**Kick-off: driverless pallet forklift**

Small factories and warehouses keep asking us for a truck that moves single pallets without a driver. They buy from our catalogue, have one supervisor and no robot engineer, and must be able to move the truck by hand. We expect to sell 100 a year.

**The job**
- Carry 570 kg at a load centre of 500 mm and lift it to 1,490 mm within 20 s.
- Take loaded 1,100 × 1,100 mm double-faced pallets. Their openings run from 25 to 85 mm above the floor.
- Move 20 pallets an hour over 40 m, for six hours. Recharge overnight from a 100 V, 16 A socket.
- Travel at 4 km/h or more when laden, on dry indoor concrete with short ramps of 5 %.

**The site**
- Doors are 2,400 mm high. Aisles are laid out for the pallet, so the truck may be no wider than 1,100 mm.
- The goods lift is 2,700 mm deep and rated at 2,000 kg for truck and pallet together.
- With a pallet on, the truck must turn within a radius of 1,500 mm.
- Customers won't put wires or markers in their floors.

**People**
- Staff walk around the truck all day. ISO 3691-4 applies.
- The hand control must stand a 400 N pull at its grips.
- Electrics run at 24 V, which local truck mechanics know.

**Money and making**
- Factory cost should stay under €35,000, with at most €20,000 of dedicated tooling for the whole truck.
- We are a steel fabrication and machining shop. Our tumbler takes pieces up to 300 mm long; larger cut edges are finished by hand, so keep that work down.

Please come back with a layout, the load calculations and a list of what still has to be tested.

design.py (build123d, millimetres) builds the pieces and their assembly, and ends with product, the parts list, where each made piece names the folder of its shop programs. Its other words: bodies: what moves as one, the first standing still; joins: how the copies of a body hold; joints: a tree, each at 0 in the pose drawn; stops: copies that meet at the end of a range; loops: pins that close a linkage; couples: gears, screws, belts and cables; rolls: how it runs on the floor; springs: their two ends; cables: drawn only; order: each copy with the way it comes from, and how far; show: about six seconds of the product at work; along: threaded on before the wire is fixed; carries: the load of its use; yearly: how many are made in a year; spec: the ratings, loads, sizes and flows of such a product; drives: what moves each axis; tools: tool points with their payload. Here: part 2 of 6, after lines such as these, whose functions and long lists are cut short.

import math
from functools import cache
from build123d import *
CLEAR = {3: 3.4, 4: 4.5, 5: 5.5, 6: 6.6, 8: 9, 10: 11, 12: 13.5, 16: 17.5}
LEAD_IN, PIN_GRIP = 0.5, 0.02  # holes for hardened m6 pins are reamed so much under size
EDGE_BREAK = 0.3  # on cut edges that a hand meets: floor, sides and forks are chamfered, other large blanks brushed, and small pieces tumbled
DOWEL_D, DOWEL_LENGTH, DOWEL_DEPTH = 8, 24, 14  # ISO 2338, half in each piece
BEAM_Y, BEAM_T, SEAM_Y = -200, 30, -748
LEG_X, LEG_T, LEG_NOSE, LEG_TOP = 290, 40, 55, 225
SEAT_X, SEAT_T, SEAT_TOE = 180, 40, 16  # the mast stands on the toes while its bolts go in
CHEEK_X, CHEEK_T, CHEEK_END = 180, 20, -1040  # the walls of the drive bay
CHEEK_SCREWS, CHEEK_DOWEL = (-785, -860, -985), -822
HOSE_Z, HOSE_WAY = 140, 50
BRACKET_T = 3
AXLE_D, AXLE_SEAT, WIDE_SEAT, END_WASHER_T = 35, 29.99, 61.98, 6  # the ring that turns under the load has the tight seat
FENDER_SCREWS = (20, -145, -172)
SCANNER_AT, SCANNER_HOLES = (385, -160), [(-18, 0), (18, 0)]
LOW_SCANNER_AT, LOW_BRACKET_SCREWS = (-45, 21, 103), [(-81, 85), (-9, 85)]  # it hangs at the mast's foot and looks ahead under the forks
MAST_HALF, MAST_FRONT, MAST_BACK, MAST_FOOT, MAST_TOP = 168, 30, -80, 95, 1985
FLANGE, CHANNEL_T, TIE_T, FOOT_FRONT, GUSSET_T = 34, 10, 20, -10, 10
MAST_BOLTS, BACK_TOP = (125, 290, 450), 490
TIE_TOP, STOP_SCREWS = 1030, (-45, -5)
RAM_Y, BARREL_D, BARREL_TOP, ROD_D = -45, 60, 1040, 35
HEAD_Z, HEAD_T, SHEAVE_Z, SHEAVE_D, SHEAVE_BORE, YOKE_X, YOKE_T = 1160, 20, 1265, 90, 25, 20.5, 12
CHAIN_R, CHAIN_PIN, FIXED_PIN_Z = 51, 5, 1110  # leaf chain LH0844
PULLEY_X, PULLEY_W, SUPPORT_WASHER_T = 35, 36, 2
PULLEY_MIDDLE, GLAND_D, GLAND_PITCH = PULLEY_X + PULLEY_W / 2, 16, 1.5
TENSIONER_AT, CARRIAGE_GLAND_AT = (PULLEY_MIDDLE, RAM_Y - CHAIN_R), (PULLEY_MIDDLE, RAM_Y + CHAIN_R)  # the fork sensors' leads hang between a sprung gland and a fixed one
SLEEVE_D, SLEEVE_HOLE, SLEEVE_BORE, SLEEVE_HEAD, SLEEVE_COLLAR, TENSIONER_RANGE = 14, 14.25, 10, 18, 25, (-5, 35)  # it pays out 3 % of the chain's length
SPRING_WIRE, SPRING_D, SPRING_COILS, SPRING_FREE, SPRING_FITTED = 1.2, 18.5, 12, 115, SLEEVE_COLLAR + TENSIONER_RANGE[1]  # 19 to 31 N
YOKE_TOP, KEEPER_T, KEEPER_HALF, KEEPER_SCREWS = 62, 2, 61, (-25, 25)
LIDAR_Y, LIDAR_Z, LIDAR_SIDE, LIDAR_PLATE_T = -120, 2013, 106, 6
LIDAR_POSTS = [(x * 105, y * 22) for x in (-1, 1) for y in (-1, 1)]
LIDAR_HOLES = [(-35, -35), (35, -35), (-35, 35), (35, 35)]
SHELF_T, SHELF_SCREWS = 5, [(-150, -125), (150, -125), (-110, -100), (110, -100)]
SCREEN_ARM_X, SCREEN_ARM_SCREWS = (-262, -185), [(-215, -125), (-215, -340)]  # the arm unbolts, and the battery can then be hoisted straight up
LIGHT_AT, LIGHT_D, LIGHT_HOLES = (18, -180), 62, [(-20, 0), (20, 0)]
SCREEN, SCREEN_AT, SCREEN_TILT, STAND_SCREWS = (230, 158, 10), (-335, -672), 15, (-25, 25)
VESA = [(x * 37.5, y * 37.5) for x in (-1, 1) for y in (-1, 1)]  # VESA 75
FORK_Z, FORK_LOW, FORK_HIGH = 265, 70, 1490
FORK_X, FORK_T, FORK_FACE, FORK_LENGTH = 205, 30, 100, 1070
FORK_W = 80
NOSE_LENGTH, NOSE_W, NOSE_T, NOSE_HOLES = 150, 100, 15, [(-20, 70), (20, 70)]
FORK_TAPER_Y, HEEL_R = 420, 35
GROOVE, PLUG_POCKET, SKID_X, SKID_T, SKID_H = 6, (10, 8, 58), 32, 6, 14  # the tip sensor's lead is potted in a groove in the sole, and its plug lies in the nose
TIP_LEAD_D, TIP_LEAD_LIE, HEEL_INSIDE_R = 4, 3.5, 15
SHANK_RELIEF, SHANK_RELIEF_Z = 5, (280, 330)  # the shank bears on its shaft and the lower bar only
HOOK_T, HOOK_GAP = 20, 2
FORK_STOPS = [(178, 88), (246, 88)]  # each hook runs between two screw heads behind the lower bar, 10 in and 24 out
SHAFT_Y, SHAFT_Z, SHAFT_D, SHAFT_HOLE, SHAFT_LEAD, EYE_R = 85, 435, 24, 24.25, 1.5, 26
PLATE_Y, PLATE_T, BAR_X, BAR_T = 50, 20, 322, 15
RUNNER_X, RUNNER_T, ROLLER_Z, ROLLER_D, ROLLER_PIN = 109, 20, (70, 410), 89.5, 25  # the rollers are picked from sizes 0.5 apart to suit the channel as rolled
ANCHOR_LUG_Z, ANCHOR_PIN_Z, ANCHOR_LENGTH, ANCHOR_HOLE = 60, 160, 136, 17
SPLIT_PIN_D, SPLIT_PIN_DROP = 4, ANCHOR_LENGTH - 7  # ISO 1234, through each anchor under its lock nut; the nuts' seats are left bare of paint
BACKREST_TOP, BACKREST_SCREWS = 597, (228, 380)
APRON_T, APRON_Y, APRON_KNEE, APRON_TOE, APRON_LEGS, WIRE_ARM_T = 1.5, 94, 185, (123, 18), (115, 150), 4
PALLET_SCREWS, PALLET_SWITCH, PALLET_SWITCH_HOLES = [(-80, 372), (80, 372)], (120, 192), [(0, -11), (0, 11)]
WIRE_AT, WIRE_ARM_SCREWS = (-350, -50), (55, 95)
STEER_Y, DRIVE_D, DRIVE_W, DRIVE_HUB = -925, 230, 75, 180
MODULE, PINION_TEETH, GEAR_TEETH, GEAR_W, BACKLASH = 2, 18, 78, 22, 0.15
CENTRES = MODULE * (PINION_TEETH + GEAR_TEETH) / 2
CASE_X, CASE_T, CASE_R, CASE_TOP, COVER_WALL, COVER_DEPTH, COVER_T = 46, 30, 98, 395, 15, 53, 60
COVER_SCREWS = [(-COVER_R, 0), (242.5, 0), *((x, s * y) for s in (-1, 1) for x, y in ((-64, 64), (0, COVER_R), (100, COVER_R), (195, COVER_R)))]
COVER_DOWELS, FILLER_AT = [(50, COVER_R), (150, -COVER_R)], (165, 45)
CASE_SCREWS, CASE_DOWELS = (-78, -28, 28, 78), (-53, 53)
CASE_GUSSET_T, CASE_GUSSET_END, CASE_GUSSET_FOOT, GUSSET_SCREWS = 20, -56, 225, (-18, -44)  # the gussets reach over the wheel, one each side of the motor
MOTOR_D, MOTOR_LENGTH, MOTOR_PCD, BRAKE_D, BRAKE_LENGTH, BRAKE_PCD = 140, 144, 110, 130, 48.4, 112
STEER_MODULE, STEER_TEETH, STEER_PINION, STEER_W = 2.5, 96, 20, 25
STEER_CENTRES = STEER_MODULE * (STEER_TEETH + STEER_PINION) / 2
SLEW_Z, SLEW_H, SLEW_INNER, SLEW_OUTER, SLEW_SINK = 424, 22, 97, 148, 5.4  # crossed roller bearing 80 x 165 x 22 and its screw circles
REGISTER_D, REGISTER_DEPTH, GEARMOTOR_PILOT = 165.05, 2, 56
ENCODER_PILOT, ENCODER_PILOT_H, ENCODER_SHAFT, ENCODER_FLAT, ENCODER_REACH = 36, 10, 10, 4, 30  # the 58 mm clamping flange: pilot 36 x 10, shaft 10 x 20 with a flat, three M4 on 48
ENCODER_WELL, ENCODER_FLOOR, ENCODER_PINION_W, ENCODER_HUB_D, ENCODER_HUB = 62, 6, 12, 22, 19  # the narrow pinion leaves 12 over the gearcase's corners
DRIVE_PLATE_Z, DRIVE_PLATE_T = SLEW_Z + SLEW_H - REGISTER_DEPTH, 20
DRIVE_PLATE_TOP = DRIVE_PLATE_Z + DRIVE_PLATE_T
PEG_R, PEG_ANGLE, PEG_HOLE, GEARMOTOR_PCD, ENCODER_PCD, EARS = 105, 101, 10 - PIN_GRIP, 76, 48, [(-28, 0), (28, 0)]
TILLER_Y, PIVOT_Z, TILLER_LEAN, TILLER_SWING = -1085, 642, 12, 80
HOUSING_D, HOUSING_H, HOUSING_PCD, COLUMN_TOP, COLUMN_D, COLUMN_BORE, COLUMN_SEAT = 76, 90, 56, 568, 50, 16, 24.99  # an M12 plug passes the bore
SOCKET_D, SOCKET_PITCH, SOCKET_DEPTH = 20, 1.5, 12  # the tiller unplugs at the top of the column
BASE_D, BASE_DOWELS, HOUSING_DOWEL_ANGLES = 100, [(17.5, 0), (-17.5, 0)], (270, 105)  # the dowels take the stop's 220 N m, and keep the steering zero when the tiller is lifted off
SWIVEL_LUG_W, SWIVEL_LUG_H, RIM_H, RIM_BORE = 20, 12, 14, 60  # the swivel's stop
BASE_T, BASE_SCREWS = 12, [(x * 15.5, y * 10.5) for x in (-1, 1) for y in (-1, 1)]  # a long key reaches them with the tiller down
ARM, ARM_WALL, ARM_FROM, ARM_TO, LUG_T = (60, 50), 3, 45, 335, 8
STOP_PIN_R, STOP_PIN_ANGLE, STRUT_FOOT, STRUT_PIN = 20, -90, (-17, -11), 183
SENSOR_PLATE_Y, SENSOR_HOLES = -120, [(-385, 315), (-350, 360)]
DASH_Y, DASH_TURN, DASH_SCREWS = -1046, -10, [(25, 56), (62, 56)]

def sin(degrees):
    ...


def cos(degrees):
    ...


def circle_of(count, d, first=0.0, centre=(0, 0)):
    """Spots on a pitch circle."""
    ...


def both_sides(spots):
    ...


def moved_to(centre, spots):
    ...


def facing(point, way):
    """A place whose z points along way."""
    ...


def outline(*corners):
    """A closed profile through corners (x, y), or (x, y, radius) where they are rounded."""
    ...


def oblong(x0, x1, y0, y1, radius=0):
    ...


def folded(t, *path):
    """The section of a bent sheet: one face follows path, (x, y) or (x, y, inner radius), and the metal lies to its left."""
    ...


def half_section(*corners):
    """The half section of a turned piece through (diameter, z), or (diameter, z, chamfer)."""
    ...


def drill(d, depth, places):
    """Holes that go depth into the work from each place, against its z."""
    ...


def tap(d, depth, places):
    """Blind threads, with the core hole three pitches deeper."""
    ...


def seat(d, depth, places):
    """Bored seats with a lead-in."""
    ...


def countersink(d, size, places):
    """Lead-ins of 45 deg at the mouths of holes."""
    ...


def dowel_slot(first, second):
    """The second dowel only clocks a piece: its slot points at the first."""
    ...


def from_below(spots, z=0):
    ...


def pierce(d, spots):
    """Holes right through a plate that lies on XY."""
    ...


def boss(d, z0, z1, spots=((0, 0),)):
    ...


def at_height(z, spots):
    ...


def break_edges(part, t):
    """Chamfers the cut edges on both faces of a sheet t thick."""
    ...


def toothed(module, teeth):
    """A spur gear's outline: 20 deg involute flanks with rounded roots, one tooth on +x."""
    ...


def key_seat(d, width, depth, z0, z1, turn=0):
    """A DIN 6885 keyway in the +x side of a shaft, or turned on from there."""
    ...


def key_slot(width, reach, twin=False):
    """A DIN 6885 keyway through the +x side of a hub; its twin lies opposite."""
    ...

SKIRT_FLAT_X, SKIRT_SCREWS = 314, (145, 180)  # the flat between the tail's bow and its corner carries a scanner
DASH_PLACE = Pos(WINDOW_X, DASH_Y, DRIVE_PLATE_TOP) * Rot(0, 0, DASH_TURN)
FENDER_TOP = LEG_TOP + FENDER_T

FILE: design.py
def make_height_sensor_bracket():
    """It stands on the left fender; its top is folded forward as a slanted roof."""
    t, tilt, eave = BRACKET_T, 20, (-365, 462)
    roof = Plane(origin=(eave[0], SENSOR_PLATE_Y, eave[1]), x_dir=(0, 1, 0), z_dir=(cos(tilt), 0, sin(tilt)))
    low = (eave[0] - 85 * cos(tilt), eave[1] - 85 * sin(tilt))
    with BuildPart() as bracket:
        extrude(Plane.YZ.offset(-335) * folded(t, (-187, FENDER_TOP), (SENSOR_PLATE_Y, FENDER_TOP, 3), (SENSOR_PLATE_Y, 260)), amount=45)
        extrude(Plane.XZ.offset(-SENSOR_PLATE_Y) * outline((-335, 250), (-290, 250), (-290, 380, 10), (-345, 405), (eave[0] + 20 * sin(tilt), eave[1] - 20 * cos(tilt)), (low[0] + 20 * sin(tilt), low[1] - 20 * cos(tilt)),
                                                           (-395, 385, 8), (-450, 380, 8), (-450, 300, 8), (-335, 292, 8)), amount=t)
        extrude(roof * folded(t, (0, -25), (0, 0, 3), (112, 0)), amount=-85)
        drill(CLEAR[6], t, [(-LEG_X - LEG_T / 2, y, FENDER_TOP + t) for y in FENDER_SCREWS[1:]])
        drill(CLEAR[5], t, [facing((x, SENSOR_PLATE_Y, z), (0, 1, 0)) for x, z in SENSOR_HOLES])
    return bracket.part


REAR_SCANNER_AT, SCANNER_ROOF = (78, 44), 198  # along the skirt's flat and out from it, 24 mm inside the corner bumper's crown; the underside of the roof
ROOF_HALF = 27


def scanner_bracket(side):
    (u, out), top = REAR_SCANNER_AT, SCANNER_ROOF + BRACKET_T
    with BuildPart() as bracket:
        extrude(outline((-14 * side, 130, 5), (22 * side, 130, 5), (40 * side, 168, 8), ((u + ROOF_HALF) * side, 168, 5), ((u + ROOF_HALF) * side, 190), ((u - ROOF_HALF) * side, 190), ((u - ROOF_HALF - 4) * side, 193),
                        (-14 * side, 193, 5)), amount=BRACKET_T)
        extrude(Plane.YZ.offset(u * side) * folded(BRACKET_T, (185, 0), (top, 0, 3), (top, out + ROOF_HALF)), amount=ROOF_HALF, both=True)
        fillet(bracket.faces().sort_by(Axis.Z)[-1].edges().filter_by(Axis.Y), 8)
        pierce(CLEAR[8], [(0, z) for z in SKIRT_SCREWS])
        drill(CLEAR[4], BRACKET_T, [facing((u * side + x, top, out), (0, 1, 0)) for x, _ in SCANNER_HOLES])
    return bracket.part


LOW_BRACKET_PLACES = [facing((x, FOOT_FRONT + BRACKET_T, z), (0, 1, 0)) for x, z in LOW_BRACKET_SCREWS]


def make_low_scanner_bracket():
    (x, y, z), (left, _), (right, _) = LOW_SCANNER_AT, *LOW_BRACKET_SCREWS
    with BuildPart() as bracket:
        extrude(Plane.XZ.offset(-FOOT_FRONT) * oblong(left - 9, right + 9, MAST_FOOT - TIE_T, MAST_FOOT, 4), amount=-BRACKET_T)
        extrude(Plane.YZ.offset(x) * folded(BRACKET_T, (y + 24, z + BRACKET_T), (FOOT_FRONT, z + BRACKET_T, 3), (FOOT_FRONT, MAST_FOOT - 5)), amount=ROOF_HALF, both=True)
        drill(CLEAR[6], BRACKET_T, LOW_BRACKET_PLACES)
        drill(CLEAR[4], BRACKET_T, at_height(z + BRACKET_T, moved_to((x, y), SCANNER_HOLES)))
    return bracket.part


def make_left_scanner_bracket():
    return scanner_bracket(-1)


def make_right_scanner_bracket():
    return scanner_bracket(1)


# ---------------------------------------------------------------- Mast
MAST_MIDDLE = (MAST_FRONT + MAST_BACK) / 2
STOP_Z = FORK_HIGH + ROLLER_Z[1] + ROLLER_D / 2  # the upper rollers meet the stop blocks here
STOP_H = 30


def make_upright():
    """Rolled channel; z runs up it, y along its flanges from the back of the web."""
    half = (MAST_FRONT - MAST_BACK) / 2
    with BuildPart() as upright:
        extrude(oblong(-half, half, 0, FLANGE), amount=MAST_TOP - MAST_FOOT)
        extrude(oblong(CHANNEL_T - half, half - CHANNEL_T, CHANNEL_T, FLANGE), amount=MAST_TOP - MAST_FOOT, mode=Mode.SUBTRACT)
        drill(CLEAR[8], CHANNEL_T, [facing((y - MAST_MIDDLE, 0, STOP_Z + STOP_H / 2 - MAST_FOOT), (0, -1, 0)) for y in STOP_SCREWS])
        chamfer(upright.faces().filter_by(Plane.XY).edges(), EDGE_BREAK)
    return upright.part


def make_mast_back():
    half = SEAT_X + SEAT_T + 5
    with BuildPart() as plate:
        extrude(oblong(-half, half, MAST_FOOT - TIE_T, BACK_TOP, 10), amount=TIE_T)
        extrude(oblong(-95, 95, 200, 420, 30), amount=TIE_T, mode=Mode.SUBTRACT)
        pierce(HOSE_WAY, [(0, HOSE_Z)])
        pierce(CLEAR[16], both_sides([(SEAT_X + SEAT_T / 2, z) for z in MAST_BOLTS]))
        break_edges(plate.part, TIE_T)
    return plate.part


def make_mast_foot():
    with BuildPart() as foot:
        extrude(outline((-MAST_HALF, MAST_BACK), (MAST_HALF, MAST_BACK), (MAST_HALF, FOOT_FRONT, 5), (-MAST_HALF, FOOT_FRONT, 5)), amount=TIE_T)
        pierce(CLEAR[12], [(0, RAM_Y)])
        tap(6, 12, [facing((x, FOOT_FRONT, z - MAST_FOOT + TIE_T), (0, 1, 0)) for x, z in LOW_BRACKET_SCREWS])
        break_edges(foot.part, TIE_T)
    return foot.part


def make_middle_tie():
    """It steadies the cylinder, anchors the chain and carries the shelf."""
    with BuildPart() as tie:
        extrude(outline((-MAST_HALF, -140, 8), (MAST_HALF, -140, 8), (MAST_HALF, MAST_BACK), (46, MAST_BACK, 6), (46, RAM_Y + 20, 4), (-46, RAM_Y + 20, 4), (-46, MAST_BACK, 6), (-MAST_HALF, MAST_BACK)), amount=TIE_T)
        pierce(BARREL_D + 0.6, [(0, RAM_Y)])
        pierce(ANCHOR_HOLE, [(0, RAM_Y - CHAIN_R)])
        pierce(SLEEVE_HOLE, [TENSIONER_AT])
        pierce(8, SHELF_SCREWS)
        break_edges(tie.part, TIE_T)
    return tie.part


def make_tie_gusset():
    top = TIE_TOP - TIE_T
    with BuildPart() as gusset:
        extrude(outline((MAST_BACK, top), (-132, top), (-132, top - 30), (-100, top - 75, 120), (MAST_BACK - 10, top - 160), (MAST_BACK, top - 160)), amount=GUSSET_T)
    return gusset.part


def make_top_tie():
    with BuildPart() as tie:
        extrude(outline((-MAST_HALF, MAST_BACK), (-MAST_HALF, -105, 10), (-125, -160, 15), (MAST_HALF, -160, 15), (MAST_HALF, MAST_BACK), (85, MAST_BACK), (85, -110, 10), (-85, -110, 10), (-85, MAST_BACK)), amount=TIE_T)
        pierce(6, moved_to((0, LIDAR_Y), LIDAR_POSTS))
        break_edges(tie.part, TIE_T)
    return tie.part


def make_mast_stop():
    with BuildPart() as block:
        extrude(oblong(-40, 40, 0, STOP_H, 3), amount=TIE_T)
        pierce(8, [(y - MAST_MIDDLE, STOP_H / 2) for y in STOP_SCREWS])
    return block.part


def make_lidar_plate():
    with BuildPart() as plate:
        extrude(oblong(-120, 120, -LIDAR_SIDE / 2, LIDAR_SIDE / 2, 10), amount=LIDAR_PLATE_T)
        pierce(CLEAR[6], LIDAR_POSTS)
        pierce(CLEAR[5], LIDAR_HOLES)
    return plate.part


SHELF_TOP, SHELF_FRONT = TIE_TOP + SHELF_T, MAST_BACK - 8
SCREEN_ARM_TOP = SHELF_TOP + SHELF_T
STAND_HOLES = [(SCREEN_AT[0] + 30, SCREEN_AT[1] + y) for y in STAND_SCREWS]


def make_shelf():
    """A tray behind the mast."""
    left = SCREEN_ARM_X[0] + 16
    with BuildPart() as shelf:
        extrude(outline((left, SHELF_FRONT, 5), (left, -370, 8), (-150, -370, 40), (-60, -250, 40), (110, -250, 20), (110, -440, 8), (MAST_HALF, -440, 8), (MAST_HALF, SHELF_FRONT, 5),
                        (92, SHELF_FRONT, 5), (92, -132, 10), (-92, -132, 10), (-92, SHELF_FRONT, 5)), amount=SHELF_T)
        pierce(CLEAR[8], SHELF_SCREWS + SCREEN_ARM_SCREWS)
        pierce(CLEAR[4], moved_to(LIGHT_AT, LIGHT_HOLES))
        pierce(14, [LIGHT_AT])
        break_edges(shelf.part, SHELF_T)
    return shelf.part


def make_screen_arm():
    """Its outer edge is folded down."""
    left, right = SCREEN_ARM_X
    with BuildPart() as arm:
        extrude(outline((left + 16, SHELF_FRONT), (left + 16, -622, 4), (SCREEN_AT[0], -622, 8), (SCREEN_AT[0], -722, 8), (right, -722, 8), (right, SHELF_FRONT, 5)), amount=SHELF_T)
        extrude(Plane.XZ.offset(-SHELF_FRONT) * folded(SHELF_T, (left + 20, SHELF_T), (left, SHELF_T, 8), (left, -36)), amount=520)
        pierce(CLEAR[8], SCREEN_ARM_SCREWS)
        pierce(CLEAR[5], STAND_HOLES)
        break_edges(arm.part, SHELF_T)
    return arm.part


SCREEN_PLACE = Plane(origin=(0, 0, 0), x_dir=(0, -1, 0), z_dir=(-cos(SCREEN_TILT), 0, sin(SCREEN_TILT))).location * Pos(0, 113)


def make_screen_stand():
    high = 165
    with BuildPart() as stand:
        extrude(Plane.XZ * folded(BRACKET_T, (high * sin(SCREEN_TILT), high * cos(SCREEN_TILT)), (0, 0, 3), (48, 0)), amount=48, both=True)
        drill(CLEAR[5], 3, [(x - SCREEN_AT[0], y - SCREEN_AT[1], 3) for x, y in STAND_HOLES])
        drill(CLEAR[4], 3, [SCREEN_PLACE * Pos(*spot) for spot in VESA])
    return stand.part


# ---------------------------------------------------------------- Ram head and chain
def make_ram_head():
    with BuildPart() as block:
        extrude(oblong(-YOKE_X, YOKE_X, -30, 30), amount=HEAD_T)
        pierce(CLEAR[12], [(0, 0)])
    return block.part


def make_ram_yoke():
    low = HEAD_Z - SHEAVE_Z
    with BuildPart() as cheek:
        extrude(outline((-38, low, 4), (38, low, 4), (55, low + 45, 20), (55, YOKE_TOP, 8), (-55, YOKE_TOP, 8), (-55, low + 45, 20)), amount=YOKE_T)
        pierce(SHEAVE_BORE, [(0, 0)])
        tap(5, 11, [facing((y, YOKE_TOP, YOKE_T / 2), (0, 1, 0)) for y in KEEPER_SCREWS])
    return cheek.part


def make_chain_sheave():
    rim = SHEAVE_D + 18
    with BuildPart() as sheave:
        half = [(SHEAVE_D, 11), (rim, 11, 0.5), (rim, 18, 1), (WIDE_SEAT, 18, 1), (WIDE_SEAT, SUPPORT_WASHER_T / 2), (55, SUPPORT_WASHER_T / 2)]  # a 6305 each side of the rib
        revolve(half_section(*half, *((d, -z, *edge) for d, z, *edge in half[::-1])), Axis.Z)
    return sheave.part


def make_cable_pulley():
    with BuildPart() as pulley:
        revolve(half_section((25.2, 0, 0.5), (118, 0, 1), (118, 8, 0.5), (92, 8), (92, PULLEY_W - 8), (118, PULLEY_W - 8, 0.5), (118, PULLEY_W, 1), (25.2, PULLEY_W, 0.5)), Axis.Z)
    return pulley.part


KEEPER_HOLES = both_sides([(YOKE_X + YOKE_T / 2, y) for y in KEEPER_SCREWS])


def make_sheave_keeper():
    """It bridges the yokes and hoods the pulley, too close for the chain or a lead to climb a flange."""
    left, right, half = -YOKE_X - YOKE_T, PULLEY_X + PULLEY_W + 2, KEEPER_HALF
    with BuildPart() as keeper:
        extrude(Plane.YZ.offset(left) * folded(KEEPER_T, (-half, -20), (-half, YOKE_TOP, KEEPER_T), (half, YOKE_TOP, KEEPER_T), (half, -20)), amount=right - left)
        for side in (-1, 1):
            extrude(oblong(left - 10, PULLEY_X - 2, side * 45, side * 80, 3), amount=2 * YOKE_TOP, both=True, mode=Mode.SUBTRACT)
        drill(CLEAR[5], KEEPER_T, at_height(YOKE_TOP + KEEPER_T, KEEPER_HOLES))
    return keeper.part


SLEEVE_GROOVE, SLEEVE_THREAD = SPRING_FITTED + TIE_T - TENSIONER_RANGE[0], 11


def make_tensioner_sleeve():  # z counts from the spring's seat
    """It slides in the middle tie; its spring draws the gland in its foot down, and so keeps the leads on the pulley."""
    groove, top = SLEEVE_GROOVE, SLEEVE_GROOVE + 5
    with BuildPart() as sleeve:
        revolve(half_section((SLEEVE_BORE, -SLEEVE_HEAD), (24, -SLEEVE_HEAD, 0.5), (24, 0, 0.5), (15.5, 0), (15.5, SLEEVE_COLLAR), (SLEEVE_D, SLEEVE_COLLAR), (SLEEVE_D, groove), (13.4, groove), (13.4, groove + 1.1),
                             (SLEEVE_D, groove + 1.1), (SLEEVE_D, top, 0.5), (SLEEVE_BORE, top)), Axis.Z)  # DIN 471 groove
        drill(GLAND_D, SLEEVE_THREAD, from_below([(0, 0)], -SLEEVE_HEAD))
        drill(GLAND_D - GLAND_PITCH, SLEEVE_THREAD + 3 * GLAND_PITCH, from_below([(0, 0)], -SLEEVE_HEAD))
    return sleeve.part


def make_tensioner_spring():
    with BuildPart() as spring:
        boss(SPRING_D, 0, SPRING_FITTED)
        pierce(SPRING_D - 2 * SPRING_WIRE, [(0, 0)])
    return spring.part


CLIP_GROOVE_X, SHEAVE_PIN_D = PULLEY_X + PULLEY_W + 0.5, SHEAVE_BORE - 0.02


def make_sheave_pin():  # from tempered bar
    head, groove = -YOKE_X - YOKE_T, CLIP_GROOVE_X
    with BuildPart() as pin:
        revolve(half_section((0, head - 5), (34, head - 5, 1), (34, head), (SHEAVE_PIN_D, head), (SHEAVE_PIN_D, groove), (23.9, groove), (23.9, groove + 1.3),
                             (SHEAVE_PIN_D, groove + 1.3), (SHEAVE_PIN_D, groove + 5, 1), (0, groove + 5)), Axis.Z)
    return pin.part


def make_chain_anchor():
    """A forked M16 stud; its pin lies along x at the origin."""
    with BuildPart() as anchor:
        boss(16, -ANCHOR_LENGTH, -20)
        extrude(Plane.YZ * oblong(-7, 7, -22, 6, 5), amount=10.5, both=True)
        extrude(Plane.YZ * oblong(-8, 8, -7.5, 8), amount=5.1, both=True, mode=Mode.SUBTRACT)
        with Locations(Rot(0, 90, 0)):
            Cylinder(CHAIN_PIN / 2, 23)
        drill(SPLIT_PIN_D, 16, [facing((8, 0, -SPLIT_PIN_DROP), (1, 0, 0))])
    return anchor.part


SPLIT_D = 3.6  # diameter over both legs
SPLIT_L = 25  # length from the eye's foot to the end of the short leg
SPLIT_C = 7.1  # width of the eye
SPLIT_B = 8  # height of the eye
SPLIT_A = 4  # the long leg beyond the short one
SPLIT_PIN = 16  # diameter of the pin or bolt that it goes through
SPLIT_OPEN = 60  # angle by which each leg is bent


def make_split_pin():
    gap = 0.01 * SPLIT_D  # half the play between the legs
    r = (SPLIT_C - SPLIT_D) / 2 + gap  # inside of the eye
    h = SPLIT_B - SPLIT_C / 2  # its centre
    r_foot = (h * h + gap * gap - r * r) / (2 * (r - gap))
    x, z = (r_foot + gap) * r / (r_foot + r), r_foot * h / (r_foot + r)
    with BuildPart() as pin:
        for side, length in ((1, SPLIT_L + SPLIT_A), (-1, SPLIT_L)):
            with BuildSketch() as section:  # half-round wire, the flat inside
                Circle(SPLIT_D / 2)
                with Locations((side * (gap - SPLIT_D), 0)):
                    Rectangle(2 * SPLIT_D, 2 * SPLIT_D, mode=Mode.SUBTRACT)
            bend, turn = SPLIT_D, math.radians(SPLIT_OPEN)
            x_bent, z_bent = side * (gap + bend - bend * math.cos(turn)), -SPLIT_PIN - bend * math.sin(turn)
            tail = length - SPLIT_PIN - bend * turn
            with BuildLine(Plane.XZ) as leg:
                Line((side * gap, 0), (side * gap, -SPLIT_PIN))
                TangentArc((side * gap, -SPLIT_PIN), (x_bent, z_bent), tangent=(0, -1))
                Line((x_bent, z_bent), (x_bent + side * tail * math.sin(turn), z_bent - tail * math.cos(turn)))
            sweep(section.sketch, path=leg.line)
        with BuildLine(Plane.XZ) as eye_line:
            foot = TangentArc((-gap, 0), (-x, z), tangent=(0, 1))
            eye = TangentArc((-x, z), (x, z), tangent=foot % 1)
            TangentArc((x, z), (gap, 0), tangent=eye % 1)
        sweep(section.sketch, path=eye_line.line)
    return pin.part


# ---------------------------------------------------------------- Carriage and forks
FORK_BACK, FORK_TIP = FORK_FACE - FORK_T, FORK_FACE + FORK_LENGTH
UPPER_BAR, LOWER_BAR, TOP_BAR, SIDE_BAR = (345, 395), (20, 100), (466, 482), (190, 500)
BACKREST_Y, SHAFT_HALF = 90, BAR_X + BAR_T - 2


def make_carriage_plate():
    with BuildPart() as plate:
        with BuildSketch():
            add(oblong(-260, 260, *LOWER_BAR, 8))
            add(oblong(-BAR_X, BAR_X, *UPPER_BAR))
            add(oblong(-BAR_X, BAR_X, *TOP_BAR))
            with Locations((-RUNNER_X - RUNNER_T / 2, 0), (RUNNER_X + RUNNER_T / 2, 0)):
                add(oblong(-25, 25, LOWER_BAR[0], TOP_BAR[1]))
        extrude(amount=PLATE_T)
        pierce(6, PALLET_SCREWS)
        pierce(8, both_sides(FORK_STOPS))
        tap(4, 11, [facing((x, z, 0), (0, 0, -1)) for x, z in moved_to(PALLET_SWITCH, PALLET_SWITCH_HOLES)])
        break_edges(plate.part, PLATE_T)
    return plate.part


def make_carriage_runner():
    low, high = MAST_FOOT - FORK_LOW, TOP_BAR[1] - 12  # it lands on the mast's foot at the bottom of the lift
    with BuildPart() as cheek:
        extrude(outline((-65, low, 10), (PLATE_Y, low), (PLATE_Y, high), (-65, high, 20), (-65, 360, 30), (-15, 300, 30), (-15, 180, 30), (-65, 120, 30)), amount=RUNNER_T)
        pierce(ROLLER_PIN, ROLLER_AT)
        break_edges(cheek.part, RUNNER_T)
    return cheek.part


ROLLER_PLAY = (MAST_FRONT - MAST_BACK - 2 * CHANNEL_T - ROLLER_D) / 2
ROLLER_AT = [(MAST_MIDDLE - ROLLER_PLAY, ROLLER_Z[0]), (MAST_MIDDLE + ROLLER_PLAY, ROLLER_Z[1])]  # the load leans the lower back and the upper forward


def shaft_hole(face):
    """The fork shaft comes in from the left, where its hole is countersunk."""
    pierce(SHAFT_HOLE, [(SHAFT_Y, SHAFT_Z)])
    countersink(SHAFT_HOLE, SHAFT_LEAD, from_below([(SHAFT_Y, SHAFT_Z)], face))


def make_carriage_side_bar():
    with BuildPart() as bar:
        extrude(oblong(42, 110, *SIDE_BAR, 5), amount=BAR_T)
        shaft_hole(0)
        pierce(8, [(BACKREST_Y, z) for z in BACKREST_SCREWS])
        tap(6, 14, [facing((y, SIDE_BAR[1], BAR_T / 2), (0, 1, 0)) for y in WIRE_ARM_SCREWS])
        break_edges(bar.part, BAR_T)
    return bar.part


def make_shaft_lug():
    with BuildPart() as lug:
        extrude(outline((PLATE_Y, UPPER_BAR[1]), (FORK_BACK + 20, UPPER_BAR[1], 5), (110, 420, 15), (110, TOP_BAR[0], 20), (PLATE_Y, TOP_BAR[0])), amount=BAR_T)
        shaft_hole(0)
    return lug.part


def make_chain_lug():
    with BuildPart() as lug:
        extrude(outline((-45, PLATE_Y), (-22, -11, 10), (72, -11, 10), (72, PLATE_Y)), amount=TIE_T)
        pierce(GLAND_D, [CARRIAGE_GLAND_AT])
        pierce(ANCHOR_HOLE, [(0, RAM_Y + CHAIN_R)])
    return lug.part


ROLLER_COLLAR, ROLLER_W, ROLLER_PIN_SEAT = 3, 21, ROLLER_PIN + 0.05
PAD_D, PAD_LENGTH, PAD_THREAD, PAD_SINK, PAD_PLAY, PAD_SCREW = 20, 22, 12, 20, 0.5, 50
ROLLER_PIN_ENDS = (-RUNNER_T - 1, ROLLER_COLLAR + ROLLER_W - 1)
PAD_Z = MAST_HALF - CHANNEL_T - PAD_PLAY - PAD_LENGTH - RUNNER_X - RUNNER_T


def make_roller_pin():  # from tempered bar
    start, end = ROLLER_PIN_ENDS
    with BuildPart() as pin:
        revolve(half_section((0, start), (ROLLER_PIN_SEAT, start, 1), (ROLLER_PIN_SEAT, 0), (44, 0), (44, ROLLER_COLLAR), (BIG_SHAFT_SEAT, ROLLER_COLLAR), (BIG_SHAFT_SEAT, end, 1),
                             (PAD_D, end, 0.5), (PAD_D, end - PAD_SINK), (0, end - PAD_SINK)), Axis.Z)
        pierce(10, [(0, 0)])
    return pin.part


def make_side_pad():
    """It runs on the channel's web; the screw that carries it sets it 3 mm in or out, to suit the mast as welded."""
    with BuildPart() as pad:
        revolve(half_section((0, 0), (PAD_D - 0.1, 0, 0.8), (PAD_D - 0.1, PAD_LENGTH, 0.8), (0, PAD_LENGTH)), Axis.Z)
        tap(10, PAD_THREAD, from_below([(0, 0)]))
    return pad.part


def make_fork_shaft():
    with BuildPart() as shaft:
        boss(SHAFT_D, -SHAFT_HALF, SHAFT_HALF)
        chamfer(shaft.edges().filter_by(GeomType.CIRCLE), SHAFT_LEAD)
    return shaft.part


BLADE_END = FORK_TIP - NOSE_LENGTH
SOLE = [(FORK_BACK, -FORK_T), (FORK_TAPER_Y, -FORK_T), (BLADE_END, -NOSE_T)]

def make_fork():
    """Cut from plate, milled round the heel and heat treated, for lots too small for forging dies"""
    eye_top, back = SHAFT_Z + EYE_R, FORK_BACK + SHANK_RELIEF
    with BuildPart() as fork:
        extrude(outline((BLADE_END, 0), (FORK_FACE, 0, HEEL_INSIDE_R), (FORK_FACE, SHAFT_Z - 50, 30), (SHAFT_Y + EYE_R, SHAFT_Z - 25, 30), (SHAFT_Y + EYE_R, eye_top, 14), (SHAFT_Y - EYE_R, eye_top, 14),
                        (SHAFT_Y - EYE_R, SHAFT_Z - 20, 12), (back, SHAFT_Z - 36, 12), (back, SHANK_RELIEF_Z[1], 100), (FORK_BACK, SHANK_RELIEF_Z[0], 100), (*SOLE[0], HEEL_R), *SOLE[1:]), amount=FORK_W / 2, both=True)
        extrude(outline(*((y, z + GROOVE) for y, z in SOLE), *((y, z - 1) for y, z in SOLE[::-1])), amount=GROOVE / 2, both=True, mode=Mode.SUBTRACT)
        shaft_hole(-FORK_W / 2)
        drill(10, EYE_R, [facing((SHAFT_Y, eye_top, 0), (0, 1, 0))])
    return fork.part


def make_fork_potting():
    """Resin that fills the bare groove round the lead, flush with the sole."""
    sole = [(FORK_BACK + HEEL_R, -FORK_T), *SOLE[1:]]
    with BuildPart() as resin:
        extrude(outline(*((y, z + GROOVE) for y, z in sole), *sole[::-1]), amount=GROOVE / 2, both=True)
        with BuildLine() as lead:
            FilletPolyline(*((y + run_on, z + TIP_LEAD_LIE) for (y, z), run_on in zip(sole, (-1, 0, 1))), radius=400)
        with BuildSketch(Plane(lead.line @ 0, z_dir=lead.line % 0)):
            Circle(TIP_LEAD_D / 2)
        sweep(mode=Mode.SUBTRACT)
    return resin.part


def make_fork_hook():
    """It reaches over the carriage's lower bar, so that a fork which is set down on something can't swing up."""
    lip, over = PLATE_Y - HOOK_GAP, LOWER_BAR[1] + HOOK_GAP
    with BuildPart() as hook:
        extrude(outline((FORK_BACK, over), (FORK_BACK, over + 26), (lip - 12, over + 14, 6), (lip - 12, over - 20, 4), (lip, over - 20, 3), (lip, over, 1)), amount=HOOK_T / 2, both=True)
    return hook.part


def make_fork_nose():
    wide, deep, long = PLUG_POCKET
    with BuildPart() as nose:
        extrude(outline((-FORK_W / 2, 0), (FORK_W / 2, 0), (NOSE_W / 2, 35, 40), (NOSE_W / 2, NOSE_LENGTH, NOSE_W / 2), (-NOSE_W / 2, NOSE_LENGTH, NOSE_W / 2), (-NOSE_W / 2, 35, 40)), amount=NOSE_T)
        extrude(oblong(-wide / 2, wide / 2, -wide, long, wide / 2), amount=deep, mode=Mode.SUBTRACT)
        pierce(4, NOSE_HOLES)
    return nose.part


TIP_SENSOR_Y = (50, 100)


def make_fork_skid():
    """A ramp each side of the tip sensor, deeper than the sensor and within the blade's thickness."""
    rear, front = TIP_SENSOR_Y
    with BuildPart() as skid:
        extrude(outline((rear - 38, 0), (rear - 38, -2), (rear - 4, -SKID_H, 15), (front + 2, -SKID_H, 15), (front + 30, -2), (front + 30, 0)), amount=SKID_T)
    return skid.part


BACKREST_X, BACKREST_T = BAR_X + BAR_T, 6
BACKREST_SCREW_PLACES = [facing((side * (BACKREST_X + BACKREST_T), BACKREST_Y, z), (side, 0, 0)) for side in (-1, 1) for z in BACKREST_SCREWS]


def make_backrest():
    """A hoop of flat bar; its legs also close the fork shaft's bores."""
    x, top, low = BACKREST_X, BACKREST_TOP - BACKREST_T, SIDE_BAR[0] + 10
    with BuildPart() as hoop:
        extrude(Plane.XZ.offset(-BACKREST_Y) * folded(BACKREST_T, (-x, low), (-x, top, 16), (x, top, 16), (x, low)), amount=20, both=True)
        drill(CLEAR[8], BACKREST_T, BACKREST_SCREW_PLACES)
        break_edges(hoop.part, BACKREST_T)
    return hoop.part


PALLET_SCREW_PLACES = [facing((x, FORK_BACK + APRON_T, z), (0, 1, 0)) for x, z in PALLET_SCREWS]


def make_pallet_plate():
    """A springy apron whose two legs hang beside the shanks, ahead of all else on the carriage. A pallet or its load pushes the toes back 13 to 24 mm;
    the switch behind the knee sees a quarter of that, and trips at 2.3 mm."""
    (y, z), (inner, half), bend = APRON_TOE, APRON_LEGS, 4 * APRON_T
    shin = Plane(origin=(0, APRON_Y, APRON_KNEE), x_dir=(-1, 0, 0), z_dir=(0, APRON_KNEE - z, y - APRON_Y))
    with BuildPart() as apron:
        extrude(Plane.YZ * folded(APRON_T, (FORK_BACK, 388), (FORK_BACK, 350, bend), (APRON_Y, 325, bend), (APRON_Y, APRON_KNEE, bend), (y, z, bend), (y - 10, z - 15)), amount=half, both=True)
        extrude(shin * oblong(-inner, inner, -2 * APRON_KNEE, -35, 10), amount=20, both=True, mode=Mode.SUBTRACT)
        drill(CLEAR[6], APRON_T, PALLET_SCREW_PLACES)
        break_edges(apron.part, APRON_T)
    return apron.part


WIRE_ARM_HOLES = [(-BAR_X - BAR_T / 2, y) for y in WIRE_ARM_SCREWS]


def make_wire_arm():
    x, y = WIRE_AT
    with BuildPart() as arm:
        extrude(outline((x - 12, y - 12, 8), (-BAR_X + 4, y - 12, 8), (-BAR_X + 4, 106, 4), (-BACKREST_X + 0.5, 106, 2), (-BACKREST_X + 0.5, 66, 2), (x - 12, 66, 6)), amount=WIRE_ARM_T)
        pierce(CLEAR[6], WIRE_ARM_HOLES)
        pierce(4, [WIRE_AT])
    return arm.part


# ---------------------------------------------------------------- Drive unit; sizes along z count from the wheel's middle plane
CASE_FACE = CASE_X + CASE_T  # the gears lie beyond it
FAST_X, SLOW_X, OUTER_BEARING_X = CASE_FACE + 4, CASE_FACE + 28, CASE_FACE + COVER_DEPTH + 1  # first stage, second stage, bearings in the cover
HUB_FLOOR = -12.5
MOTOR_HOLES, MOTOR_PILOT = circle_of(4, MOTOR_PCD, 45), 60
WHEEL_AT, LAY_AT, MOTOR_AT = ((k * CENTRES, 0) for k in range(3))  # x is up from the wheel's axle
CASE_END, COVER_END, COVER_BOSS = CASE_TOP - DRIVE_D / 2, 250, 16
BIG_SEAT, SMALL_SEAT, SEAT_RELIEF = 71.97, 51.98, 46  # N7 seats of the 30207, and of the 30205, end cap and tiller's 6205s; clear of the inner rings
SEAL_D, SEAL_SEAT = 62, WIDE_SEAT  # the DIN 3760 lip seal is pressed in flush; its bore runs on to the 30207's cup, and leaves the cage free as DIN 5418 asks
COLLAR_T, SEAL_W, BALL_DEPTH, COVER_THREAD, MOTOR_SINK = 3, 7, 15, 18, (15, 9)
CUP_DEPTH = 18.25 + COLLAR_T  # the wheel shaft's collar lies flush with the joint face
LAY_SEAT, LAY_FLOAT, SHIM_T = 52.02, 0.3, 0.5  # the layshaft's 6205s slide in their seats; the shim is picked to leave the taper bearings 0.05 of end play
COVER_SEATS = {WHEEL_AT: (SMALL_SEAT, COVER_DEPTH + 17.25 + SHIM_T), LAY_AT: (LAY_SEAT, COVER_DEPTH + 1 + BALL_DEPTH + LAY_FLOAT)}
COVER_RELIEF = COVER_DEPTH + 19


def make_gearcase_plate():
    with BuildPart() as plate:
        extrude(outline((-CASE_R, -CASE_R, CASE_R), (CASE_END, -CASE_R), (CASE_END, CASE_R), (-CASE_R, CASE_R, CASE_R)), amount=CASE_T)
        pierce(SEAT_RELIEF, [LAY_AT])  # an anvil backs each shaft through its bore while the outer bearing is pressed on; an end cap then shuts the layshaft's
        seat(SEAL_SEAT, CASE_T, from_below([WHEEL_AT]))
        seat(SMALL_SEAT, SEAL_W, from_below([LAY_AT]))
        seat(BIG_SEAT, CUP_DEPTH, at_height(CASE_T, [WHEEL_AT]))
        seat(LAY_SEAT, BALL_DEPTH, at_height(CASE_T, [LAY_AT]))
        seat(MOTOR_PILOT, CASE_T, from_below([MOTOR_AT]))
        pierce(CLEAR[8], moved_to(MOTOR_AT, MOTOR_HOLES))
        drill(*MOTOR_SINK, at_height(CASE_T, moved_to(MOTOR_AT, MOTOR_HOLES)))
        tap(8, COVER_THREAD, at_height(CASE_T, COVER_SCREWS))
        drill(DOWEL_D, DOWEL_DEPTH, at_height(CASE_T, COVER_DOWELS))
        tap(10, 24, [facing((CASE_END, y, CASE_T / 2), (1, 0, 0)) for y in CASE_SCREWS])
        drill(DOWEL_D, DOWEL_LENGTH / 2, [facing((CASE_END, y, CASE_T / 2), (1, 0, 0)) for y in CASE_DOWELS])
    return plate.part


def make_gearcase_gusset():
    with BuildPart() as gusset:
        extrude(outline((CASE_X, CASE_TOP), (CASE_GUSSET_END, CASE_TOP), (CASE_GUSSET_END, CASE_TOP - 40, 10), (CASE_X - 15, CASE_GUSSET_FOOT, 10), (CASE_X, CASE_GUSSET_FOOT)), amount=CASE_GUSSET_T)
        tap(10, 24, [facing((x, CASE_TOP, CASE_GUSSET_T / 2), (0, 1, 0)) for x in GUSSET_SCREWS])
    return gusset.part


def make_gear_cover():
    """It goes on with flange sealant, as does the motor; the case is filled with fluid grease."""
    inside = CASE_R - COVER_WALL
    with BuildPart() as cover:
        extrude(outline((-CASE_R, -CASE_R, CASE_R), (COVER_END, -CASE_R, 40), (COVER_END, CASE_R, 40), (-CASE_R, CASE_R, CASE_R)), amount=COVER_T)
        extrude(oblong(-36, CENTRES + 36, -36, 36, 36), amount=COVER_T + COVER_BOSS)
        extrude(outline((-inside, -inside, inside), (COVER_END - COVER_WALL, -inside, 25), (COVER_END - COVER_WALL, inside, 25), (-inside, inside, inside)), amount=COVER_DEPTH, mode=Mode.SUBTRACT)
        for spot, (d, floor) in COVER_SEATS.items():
            seat(d, floor - COVER_DEPTH, from_below([spot], COVER_DEPTH))
        drill(SEAT_RELIEF, COVER_RELIEF, from_below(COVER_SEATS))
        pierce(CLEAR[8], COVER_SCREWS)
        drill(DOWEL_D, DOWEL_DEPTH, from_below(COVER_DOWELS[:1]))
        extrude(dowel_slot(*COVER_DOWELS), amount=DOWEL_DEPTH, mode=Mode.SUBTRACT)
        pierce(12, [FILLER_AT])
    return cover.part


SHAFT_SEAT, CONE_SEAT, BIG_SHAFT_SEAT, GEAR_BORE, GEAR_SHOULDER, PINION_BORE = 25.01, 25.02, 35.02, 28, 31, 14
GEAR_SEAT = GEAR_BORE - 0.01
GEAR_KEY, LAY_TEETH = 20, (FAST_X + GEAR_W, OUTER_BEARING_X - 2)
WHEEL_TAPER, DRAW_UP, SHOULDER_R, WHEEL_THREAD = 0.1, 2, 4, 26  # the wheel is drawn onto a 1:10 taper
WHEEL_KEY, SLOW_KEY, FAST_KEY = (-7, 33), (SLOW_X + 0.5, SLOW_X + 0.5 + GEAR_KEY), (FAST_X + 1.5, FAST_X + 1.5 + GEAR_KEY)
WHEEL_KEY_SEAT, SLOW_KEY_SEAT, FAST_KEY_SEAT = (35, 8, 5, *WHEEL_KEY), (GEAR_BORE, 8, 4, *SLOW_KEY), (GEAR_BORE, 8, 4, *FAST_KEY)
WHEEL_KEY_SLOT, GEAR_KEY_SLOT, PINION_KEY_SLOT = (8, 19.8), (8, 17.3), (5, 9.3)
STEER_BORE, STEER_HUB, STEER_KEY, STEER_KEY_SLOT = 22, 16, 36, (6, 13.8)  # the steering pinion passes 65 N m


def on_taper(z):
    """The diameter of the wheel's seat."""
    return BIG_SHAFT_SEAT - WHEEL_TAPER * (DRIVE_W / 2 - z)


def make_wheel_shaft():  # from tempered bar; two keys share the brake's 300 N m at the gear
    start, collar, end = HUB_FLOOR + DRAW_UP, CASE_FACE - COLLAR_T, OUTER_BEARING_X + 16
    with BuildPart() as shaft:
        revolve(half_section((0, start), (on_taper(start), start, 1), (BIG_SHAFT_SEAT, DRIVE_W / 2), (BIG_SHAFT_SEAT, collar), (42, collar), (42, CASE_FACE), (GEAR_SHOULDER, CASE_FACE),
                             (GEAR_SHOULDER, SLOW_X), (GEAR_SEAT, SLOW_X), (GEAR_SEAT, SLOW_X + GEAR_W - 0.2, 0.4), (CONE_SEAT, SLOW_X + GEAR_W - 0.2), (CONE_SEAT, end, 1), (0, end)), Axis.Z)
        fillet(shaft.edges().filter_by(GeomType.CIRCLE).filter_by_position(Axis.Z, CASE_FACE, CASE_FACE).sort_by(SortBy.RADIUS)[0], SHOULDER_R)
        key_seat(*WHEEL_KEY_SEAT)
        key_seat(*SLOW_KEY_SEAT)
        key_seat(*SLOW_KEY_SEAT, turn=180)
        tap(12, WHEEL_THREAD, [facing((0, 0, start), (0, 0, -1))])
    return shaft.part


def make_layshaft():  # the second stage's pinion is cut on it
    start, end = CASE_FACE - BALL_DEPTH, OUTER_BEARING_X + BALL_DEPTH
    with BuildPart() as shaft:
        revolve(half_section((0, start), (SHAFT_SEAT, start, 1), (SHAFT_SEAT, FAST_X + 0.2), (GEAR_SEAT, FAST_X + 0.2, 0.4), (GEAR_SEAT, LAY_TEETH[0]), (30, LAY_TEETH[0]),
                             (30, OUTER_BEARING_X), (SHAFT_SEAT, OUTER_BEARING_X), (SHAFT_SEAT, end, 1), (0, end)), Axis.Z)
        extrude(Plane.XY.offset(LAY_TEETH[0]) * toothed(MODULE, PINION_TEETH), amount=LAY_TEETH[1] - LAY_TEETH[0])
        key_seat(*FAST_KEY_SEAT)
    return shaft.part


def keyed_gear(module, teeth, width, bore, slot, twin=False):
    with BuildPart() as gear:
        extrude(toothed(module, teeth), amount=width)
        seat(bore, width, [(0, 0, width)])
        seat(bore, width, from_below([(0, 0)]))
        key_slot(*slot, twin)
    return gear.part


def make_drive_gear():  # both stages have the same wheel
    return keyed_gear(MODULE, GEAR_TEETH, GEAR_W, GEAR_BORE, GEAR_KEY_SLOT, twin=True)


def make_gear_spacer():
    with BuildPart() as ring:
        revolve(half_section((25.2, 0, 0.5), (33, 0), (33, FAST_X - CASE_FACE), (25.2, FAST_X - CASE_FACE, 0.5)), Axis.Z)
    return ring.part


PINION_W = GEAR_W + 2


def make_motor_pinion():
    return keyed_gear(MODULE, PINION_TEETH, PINION_W, PINION_BORE, PINION_KEY_SLOT)


def make_steering_pinion():
    with BuildPart() as pinion:
        extrude(toothed(STEER_MODULE, STEER_PINION), amount=PINION_W)
        revolve(half_section((0, -STEER_HUB), (40, -STEER_HUB, 1), (40, 0), (0, 0)), Axis.Z)
        seat(STEER_BORE, STEER_HUB + PINION_W, [(0, 0, PINION_W)])
        countersink(STEER_BORE, LEAD_IN, from_below([(0, 0)], -STEER_HUB))
        key_slot(*STEER_KEY_SLOT)
    return pinion.part


ENCODER_SET_SCREW = facing((ENCODER_HUB_D / 2, 0, -ENCODER_HUB / 2), (1, 0, 0))


def make_encoder_pinion():  # a set screw in its hub bears on the shaft's flat
    with BuildPart() as pinion:
        extrude(toothed(STEER_MODULE, STEER_PINION), amount=ENCODER_PINION_W)
        revolve(half_section((0, -ENCODER_HUB), (ENCODER_HUB_D, -ENCODER_HUB, 1), (ENCODER_HUB_D, 0), (0, 0)), Axis.Z)
        seat(ENCODER_SHAFT, ENCODER_HUB + ENCODER_PINION_W, [(0, 0, ENCODER_PINION_W)])
        countersink(ENCODER_SHAFT, LEAD_IN, from_below([(0, 0)], -ENCODER_HUB))
        drill(4, ENCODER_HUB_D / 2, [ENCODER_SET_SCREW])
    return pinion.part


def make_drive_wheel_hub():
    half = DRIVE_W / 2
    with BuildPart() as hub:
        revolve(half_section((on_taper(HUB_FLOOR), HUB_FLOOR), (150, HUB_FLOOR), (150, -half, 1), (DRIVE_HUB, -half, 0.5), (DRIVE_HUB, half, 0.5), (on_taper(half), half, 0.5)), Axis.Z)
        key_slot(*WHEEL_KEY_SLOT)
    return hub.part


CASE_SCREW_SPOTS = [(CASE_X + CASE_T / 2, y) for y in CASE_SCREWS] + [(x, side * (CASE_R - CASE_GUSSET_T / 2)) for side in (-1, 1) for x in GUSSET_SCREWS]
CASE_DOWEL_SPOTS = [(CASE_X + CASE_T / 2, y) for y in CASE_DOWELS]
SLEW_SEAT, CASE_SINK, SLEW_THREAD, PEG_DEPTH = SLEW_Z - CASE_TOP, (18, 11), 11, 20


def make_steering_gear():  # from tempered bar
    with BuildPart() as gear:
        extrude(toothed(STEER_MODULE, STEER_TEETH), amount=STEER_W)
        revolve(half_section((0, STEER_W), (113, STEER_W), (113, SLEW_SEAT, 0.5), (79.96, SLEW_SEAT), (79.96, SLEW_SEAT + 5, 0.8), (0, SLEW_SEAT + 5)), Axis.Z)  # the inner ring's seat and spigot
        seat(68, SLEW_SEAT + 5, [(0, 0, SLEW_SEAT + 5)])  # the motor's cables rise through it
        seat(68, SLEW_SEAT, from_below([(0, 0)]))
        pierce(CLEAR[10], CASE_SCREW_SPOTS)
        drill(*CASE_SINK, at_height(STEER_W, CASE_SCREW_SPOTS))
        tap(5, SLEW_THREAD, at_height(SLEW_SEAT, circle_of(10, SLEW_INNER)))
        drill(PEG_HOLE, PEG_DEPTH, [(0, PEG_R, STEER_W)])
        pierce(DOWEL_D, CASE_DOWEL_SPOTS[:1])
        extrude(dowel_slot(*CASE_DOWEL_SPOTS), amount=STEER_W, mode=Mode.SUBTRACT)
    return gear.part


COLUMN_AT = (0, TILLER_Y - STEER_Y)
STEER_PEGS = [(side * PEG_R * sin(PEG_ANGLE), PEG_R * cos(PEG_ANGLE)) for side in (-1, 1)]
GEARMOTOR_AT, ENCODER_AT = (-STEER_CENTRES, 0), (STEER_CENTRES, 0)
DRIVE_PLATE_SCREWS = both_sides([(CHEEK_X + CHEEK_T / 2, y - STEER_Y) for y in CHEEK_SCREWS])
DRIVE_PLATE_DOWELS = both_sides([(CHEEK_X + CHEEK_T / 2, CHEEK_DOWEL - STEER_Y)])
HOUSING_DOWELS = [(HOUSING_PCD / 2 * cos(angle), HOUSING_PCD / 2 * sin(angle)) for angle in HOUSING_DOWEL_ANGLES]
HOUSING_DOWEL_SPOTS = moved_to(COLUMN_AT, HOUSING_DOWELS)


def make_drive_plate():  # about the steering axis
    half, front, rear, nose = CHEEK_X + CHEEK_T, SEAM_Y - STEER_Y - 12, -124, COLUMN_AT[1] - HOUSING_D / 2
    with BuildPart() as plate:
        extrude(outline((half, front, 8), (-half, front, 8), (-half, rear, 8), (-70, rear - 6, 20), (-30, nose, 25), (30, nose, 25), (70, rear - 6, 20), (half, rear, 8)), amount=DRIVE_PLATE_T)
        pierce(134, [(0, 0)])
        pierce(5, circle_of(10, SLEW_OUTER))
        pierce(PEG_HOLE, STEER_PEGS)
        pierce(12, [(0, PEG_R)])  # the straight-ahead switch looks down on the gear's peg
        seat(REGISTER_D, REGISTER_DEPTH, from_below([(0, 0)]))  # centres the bearing's outer ring
        pierce(GEARMOTOR_PILOT, [GEARMOTOR_AT])
        pierce(CLEAR[6], circle_of(4, GEARMOTOR_PCD, 45, GEARMOTOR_AT) + circle_of(4, HOUSING_PCD, 45, COLUMN_AT))
        pierce(ENCODER_PILOT, [ENCODER_AT])
        drill(ENCODER_WELL, DRIVE_PLATE_T - ENCODER_FLOOR, at_height(DRIVE_PLATE_T, [ENCODER_AT]))
        countersink(ENCODER_PILOT, LEAD_IN, at_height(ENCODER_FLOOR, [ENCODER_AT]))
        pierce(CLEAR[4], circle_of(3, ENCODER_PCD, 0, ENCODER_AT))
        pierce(26, [COLUMN_AT])
        tap(4, 9, [facing((x, y, 0), (0, 0, -1)) for x, y in moved_to(COLUMN_AT, EARS)])
        pierce(CLEAR[10], DRIVE_PLATE_SCREWS)
        drill(DOWEL_D, DOWEL_DEPTH, from_below(DRIVE_PLATE_DOWELS[:1]))
        extrude(dowel_slot(*DRIVE_PLATE_DOWELS), amount=DOWEL_DEPTH, mode=Mode.SUBTRACT)
        drill(DOWEL_D, DOWEL_DEPTH, at_height(DRIVE_PLATE_T, HOUSING_DOWEL_SPOTS[:1]))
        extrude(Plane.XY.offset(DRIVE_PLATE_T) * dowel_slot(*HOUSING_DOWEL_SPOTS), amount=-DOWEL_DEPTH, mode=Mode.SUBTRACT)
        pierce(6, [((DASH_PLACE * Pos(*spot)).position.X, (DASH_PLACE * Pos(*spot)).position.Y - STEER_Y) for spot in DASH_SCREWS])
    return plate.part


# ---------------------------------------------------------------- Tiller
HOUSING_SEAT, BEARING_SPAN = 20, 51  # from the housing's foot to the lower bearing, and over both bearings
BEARING_TOP = DRIVE_PLATE_TOP + HOUSING_SEAT + BEARING_SPAN
STOP_PIN_AT = (STOP_PIN_R * cos(STOP_PIN_ANGLE), STOP_PIN_R * sin(STOP_PIN_ANGLE))
BASE_TOP = COLUMN_TOP + BASE_T - PIVOT_Z  # from the pivot
LUG_X = ARM[0] / 2 - ARM_WALL - LUG_T
JAW_X = LUG_X + LUG_T + 0.5


def make_tiller_housing():
    """The rear of its rim stands up; the column's lug meets it at a quarter turn each way."""
    groove, deck = HOUSING_SEAT + BEARING_SPAN, HOUSING_H - RIM_H
    with BuildPart() as housing:
        revolve(half_section((44, 0, 0.5), (HOUSING_D, 0, 1), (HOUSING_D, HOUSING_H, 1), (RIM_BORE, HOUSING_H), (RIM_BORE, deck), (SMALL_SEAT, deck, 0.5), (SMALL_SEAT, groove + 2.15), (55, groove + 2.15), (55, groove),
                             (SMALL_SEAT, groove), (SMALL_SEAT, HOUSING_SEAT), (44, HOUSING_SEAT)), Axis.Z)  # two 6205, DIN 472 groove
        extrude(Plane.XY.offset(deck) * oblong(-HOUSING_D, HOUSING_D, -SWIVEL_LUG_W / 2, HOUSING_D), amount=RIM_H, mode=Mode.SUBTRACT)
        tap(6, 12, [facing((x, y, 0), (0, 0, -1)) for x, y in circle_of(4, HOUSING_PCD, 45)])
        drill(DOWEL_D, DOWEL_LENGTH / 2, from_below(HOUSING_DOWELS))
    return housing.part


def make_bearing_spacer():  # between the inner rings
    high = BEARING_SPAN - 30
    with BuildPart() as sleeve:
        revolve(half_section((25.2, 0, 0.5), (33, 0), (33, high), (25.2, high, 0.5)), Axis.Z)
    return sleeve.part


SWIVEL_LUG_Z = DRIVE_PLATE_TOP + HOUSING_H - SWIVEL_LUG_H - BEARING_TOP


DRAG_T = 2


def make_friction_washer():
    """A wave spring presses it under the column's shoulder with 250 N: 1.2 N m of drag, so that the tiller stays where it is put."""
    with BuildPart() as washer:
        boss(COLUMN_D, 0, DRAG_T)
        pierce(33.6, [(0, 0)])
    return washer.part


def swivel_lug():
    """The column's section at its lug."""
    with BuildSketch() as section:
        add(oblong(-SWIVEL_LUG_W / 2, SWIVEL_LUG_W / 2, 0, HOUSING_D))
        Circle(COLUMN_D / 2)
        fillet(section.vertices().filter_by(lambda corner: 0 < corner.Y < COLUMN_D / 2), 6.5)
        Circle(HOUSING_D / 2, mode=Mode.INTERSECT)
    return section.sketch


def make_tiller_column():  # from tempered bar; z counts from the top of the upper bearing
    top, groove, low = COLUMN_TOP - BEARING_TOP, -BEARING_SPAN, DRIVE_PLATE_Z - 26 - BEARING_TOP
    with BuildPart() as column:
        revolve(half_section((0, low), (19.98, low, 1), (19.98, groove - 6), (COLUMN_SEAT, groove - 6, 1), (COLUMN_SEAT, groove - 1.3), (23.9, groove - 1.3), (23.9, groove), (COLUMN_SEAT, groove), (COLUMN_SEAT, 0), (33, 0),
                             (33, SWIVEL_LUG_Z), (COLUMN_D, SWIVEL_LUG_Z), (COLUMN_D, top, 0.5), (0, top)), Axis.Z)
        extrude(Plane.XY.offset(SWIVEL_LUG_Z) * swivel_lug(), amount=SWIVEL_LUG_H)
        pierce(COLUMN_BORE, [(0, 0)])  # the tiller's cable runs inside
        drill(SOCKET_D, SOCKET_DEPTH + 2 * SOCKET_PITCH, [(0, 0, top)])
        drill(SOCKET_D - SOCKET_PITCH, SOCKET_DEPTH + 5 * SOCKET_PITCH, [(0, 0, top)])
        tap(6, 12, at_height(top, BASE_SCREWS))
        drill(DOWEL_D, DOWEL_LENGTH / 2, at_height(top, BASE_DOWELS))
    return column.part
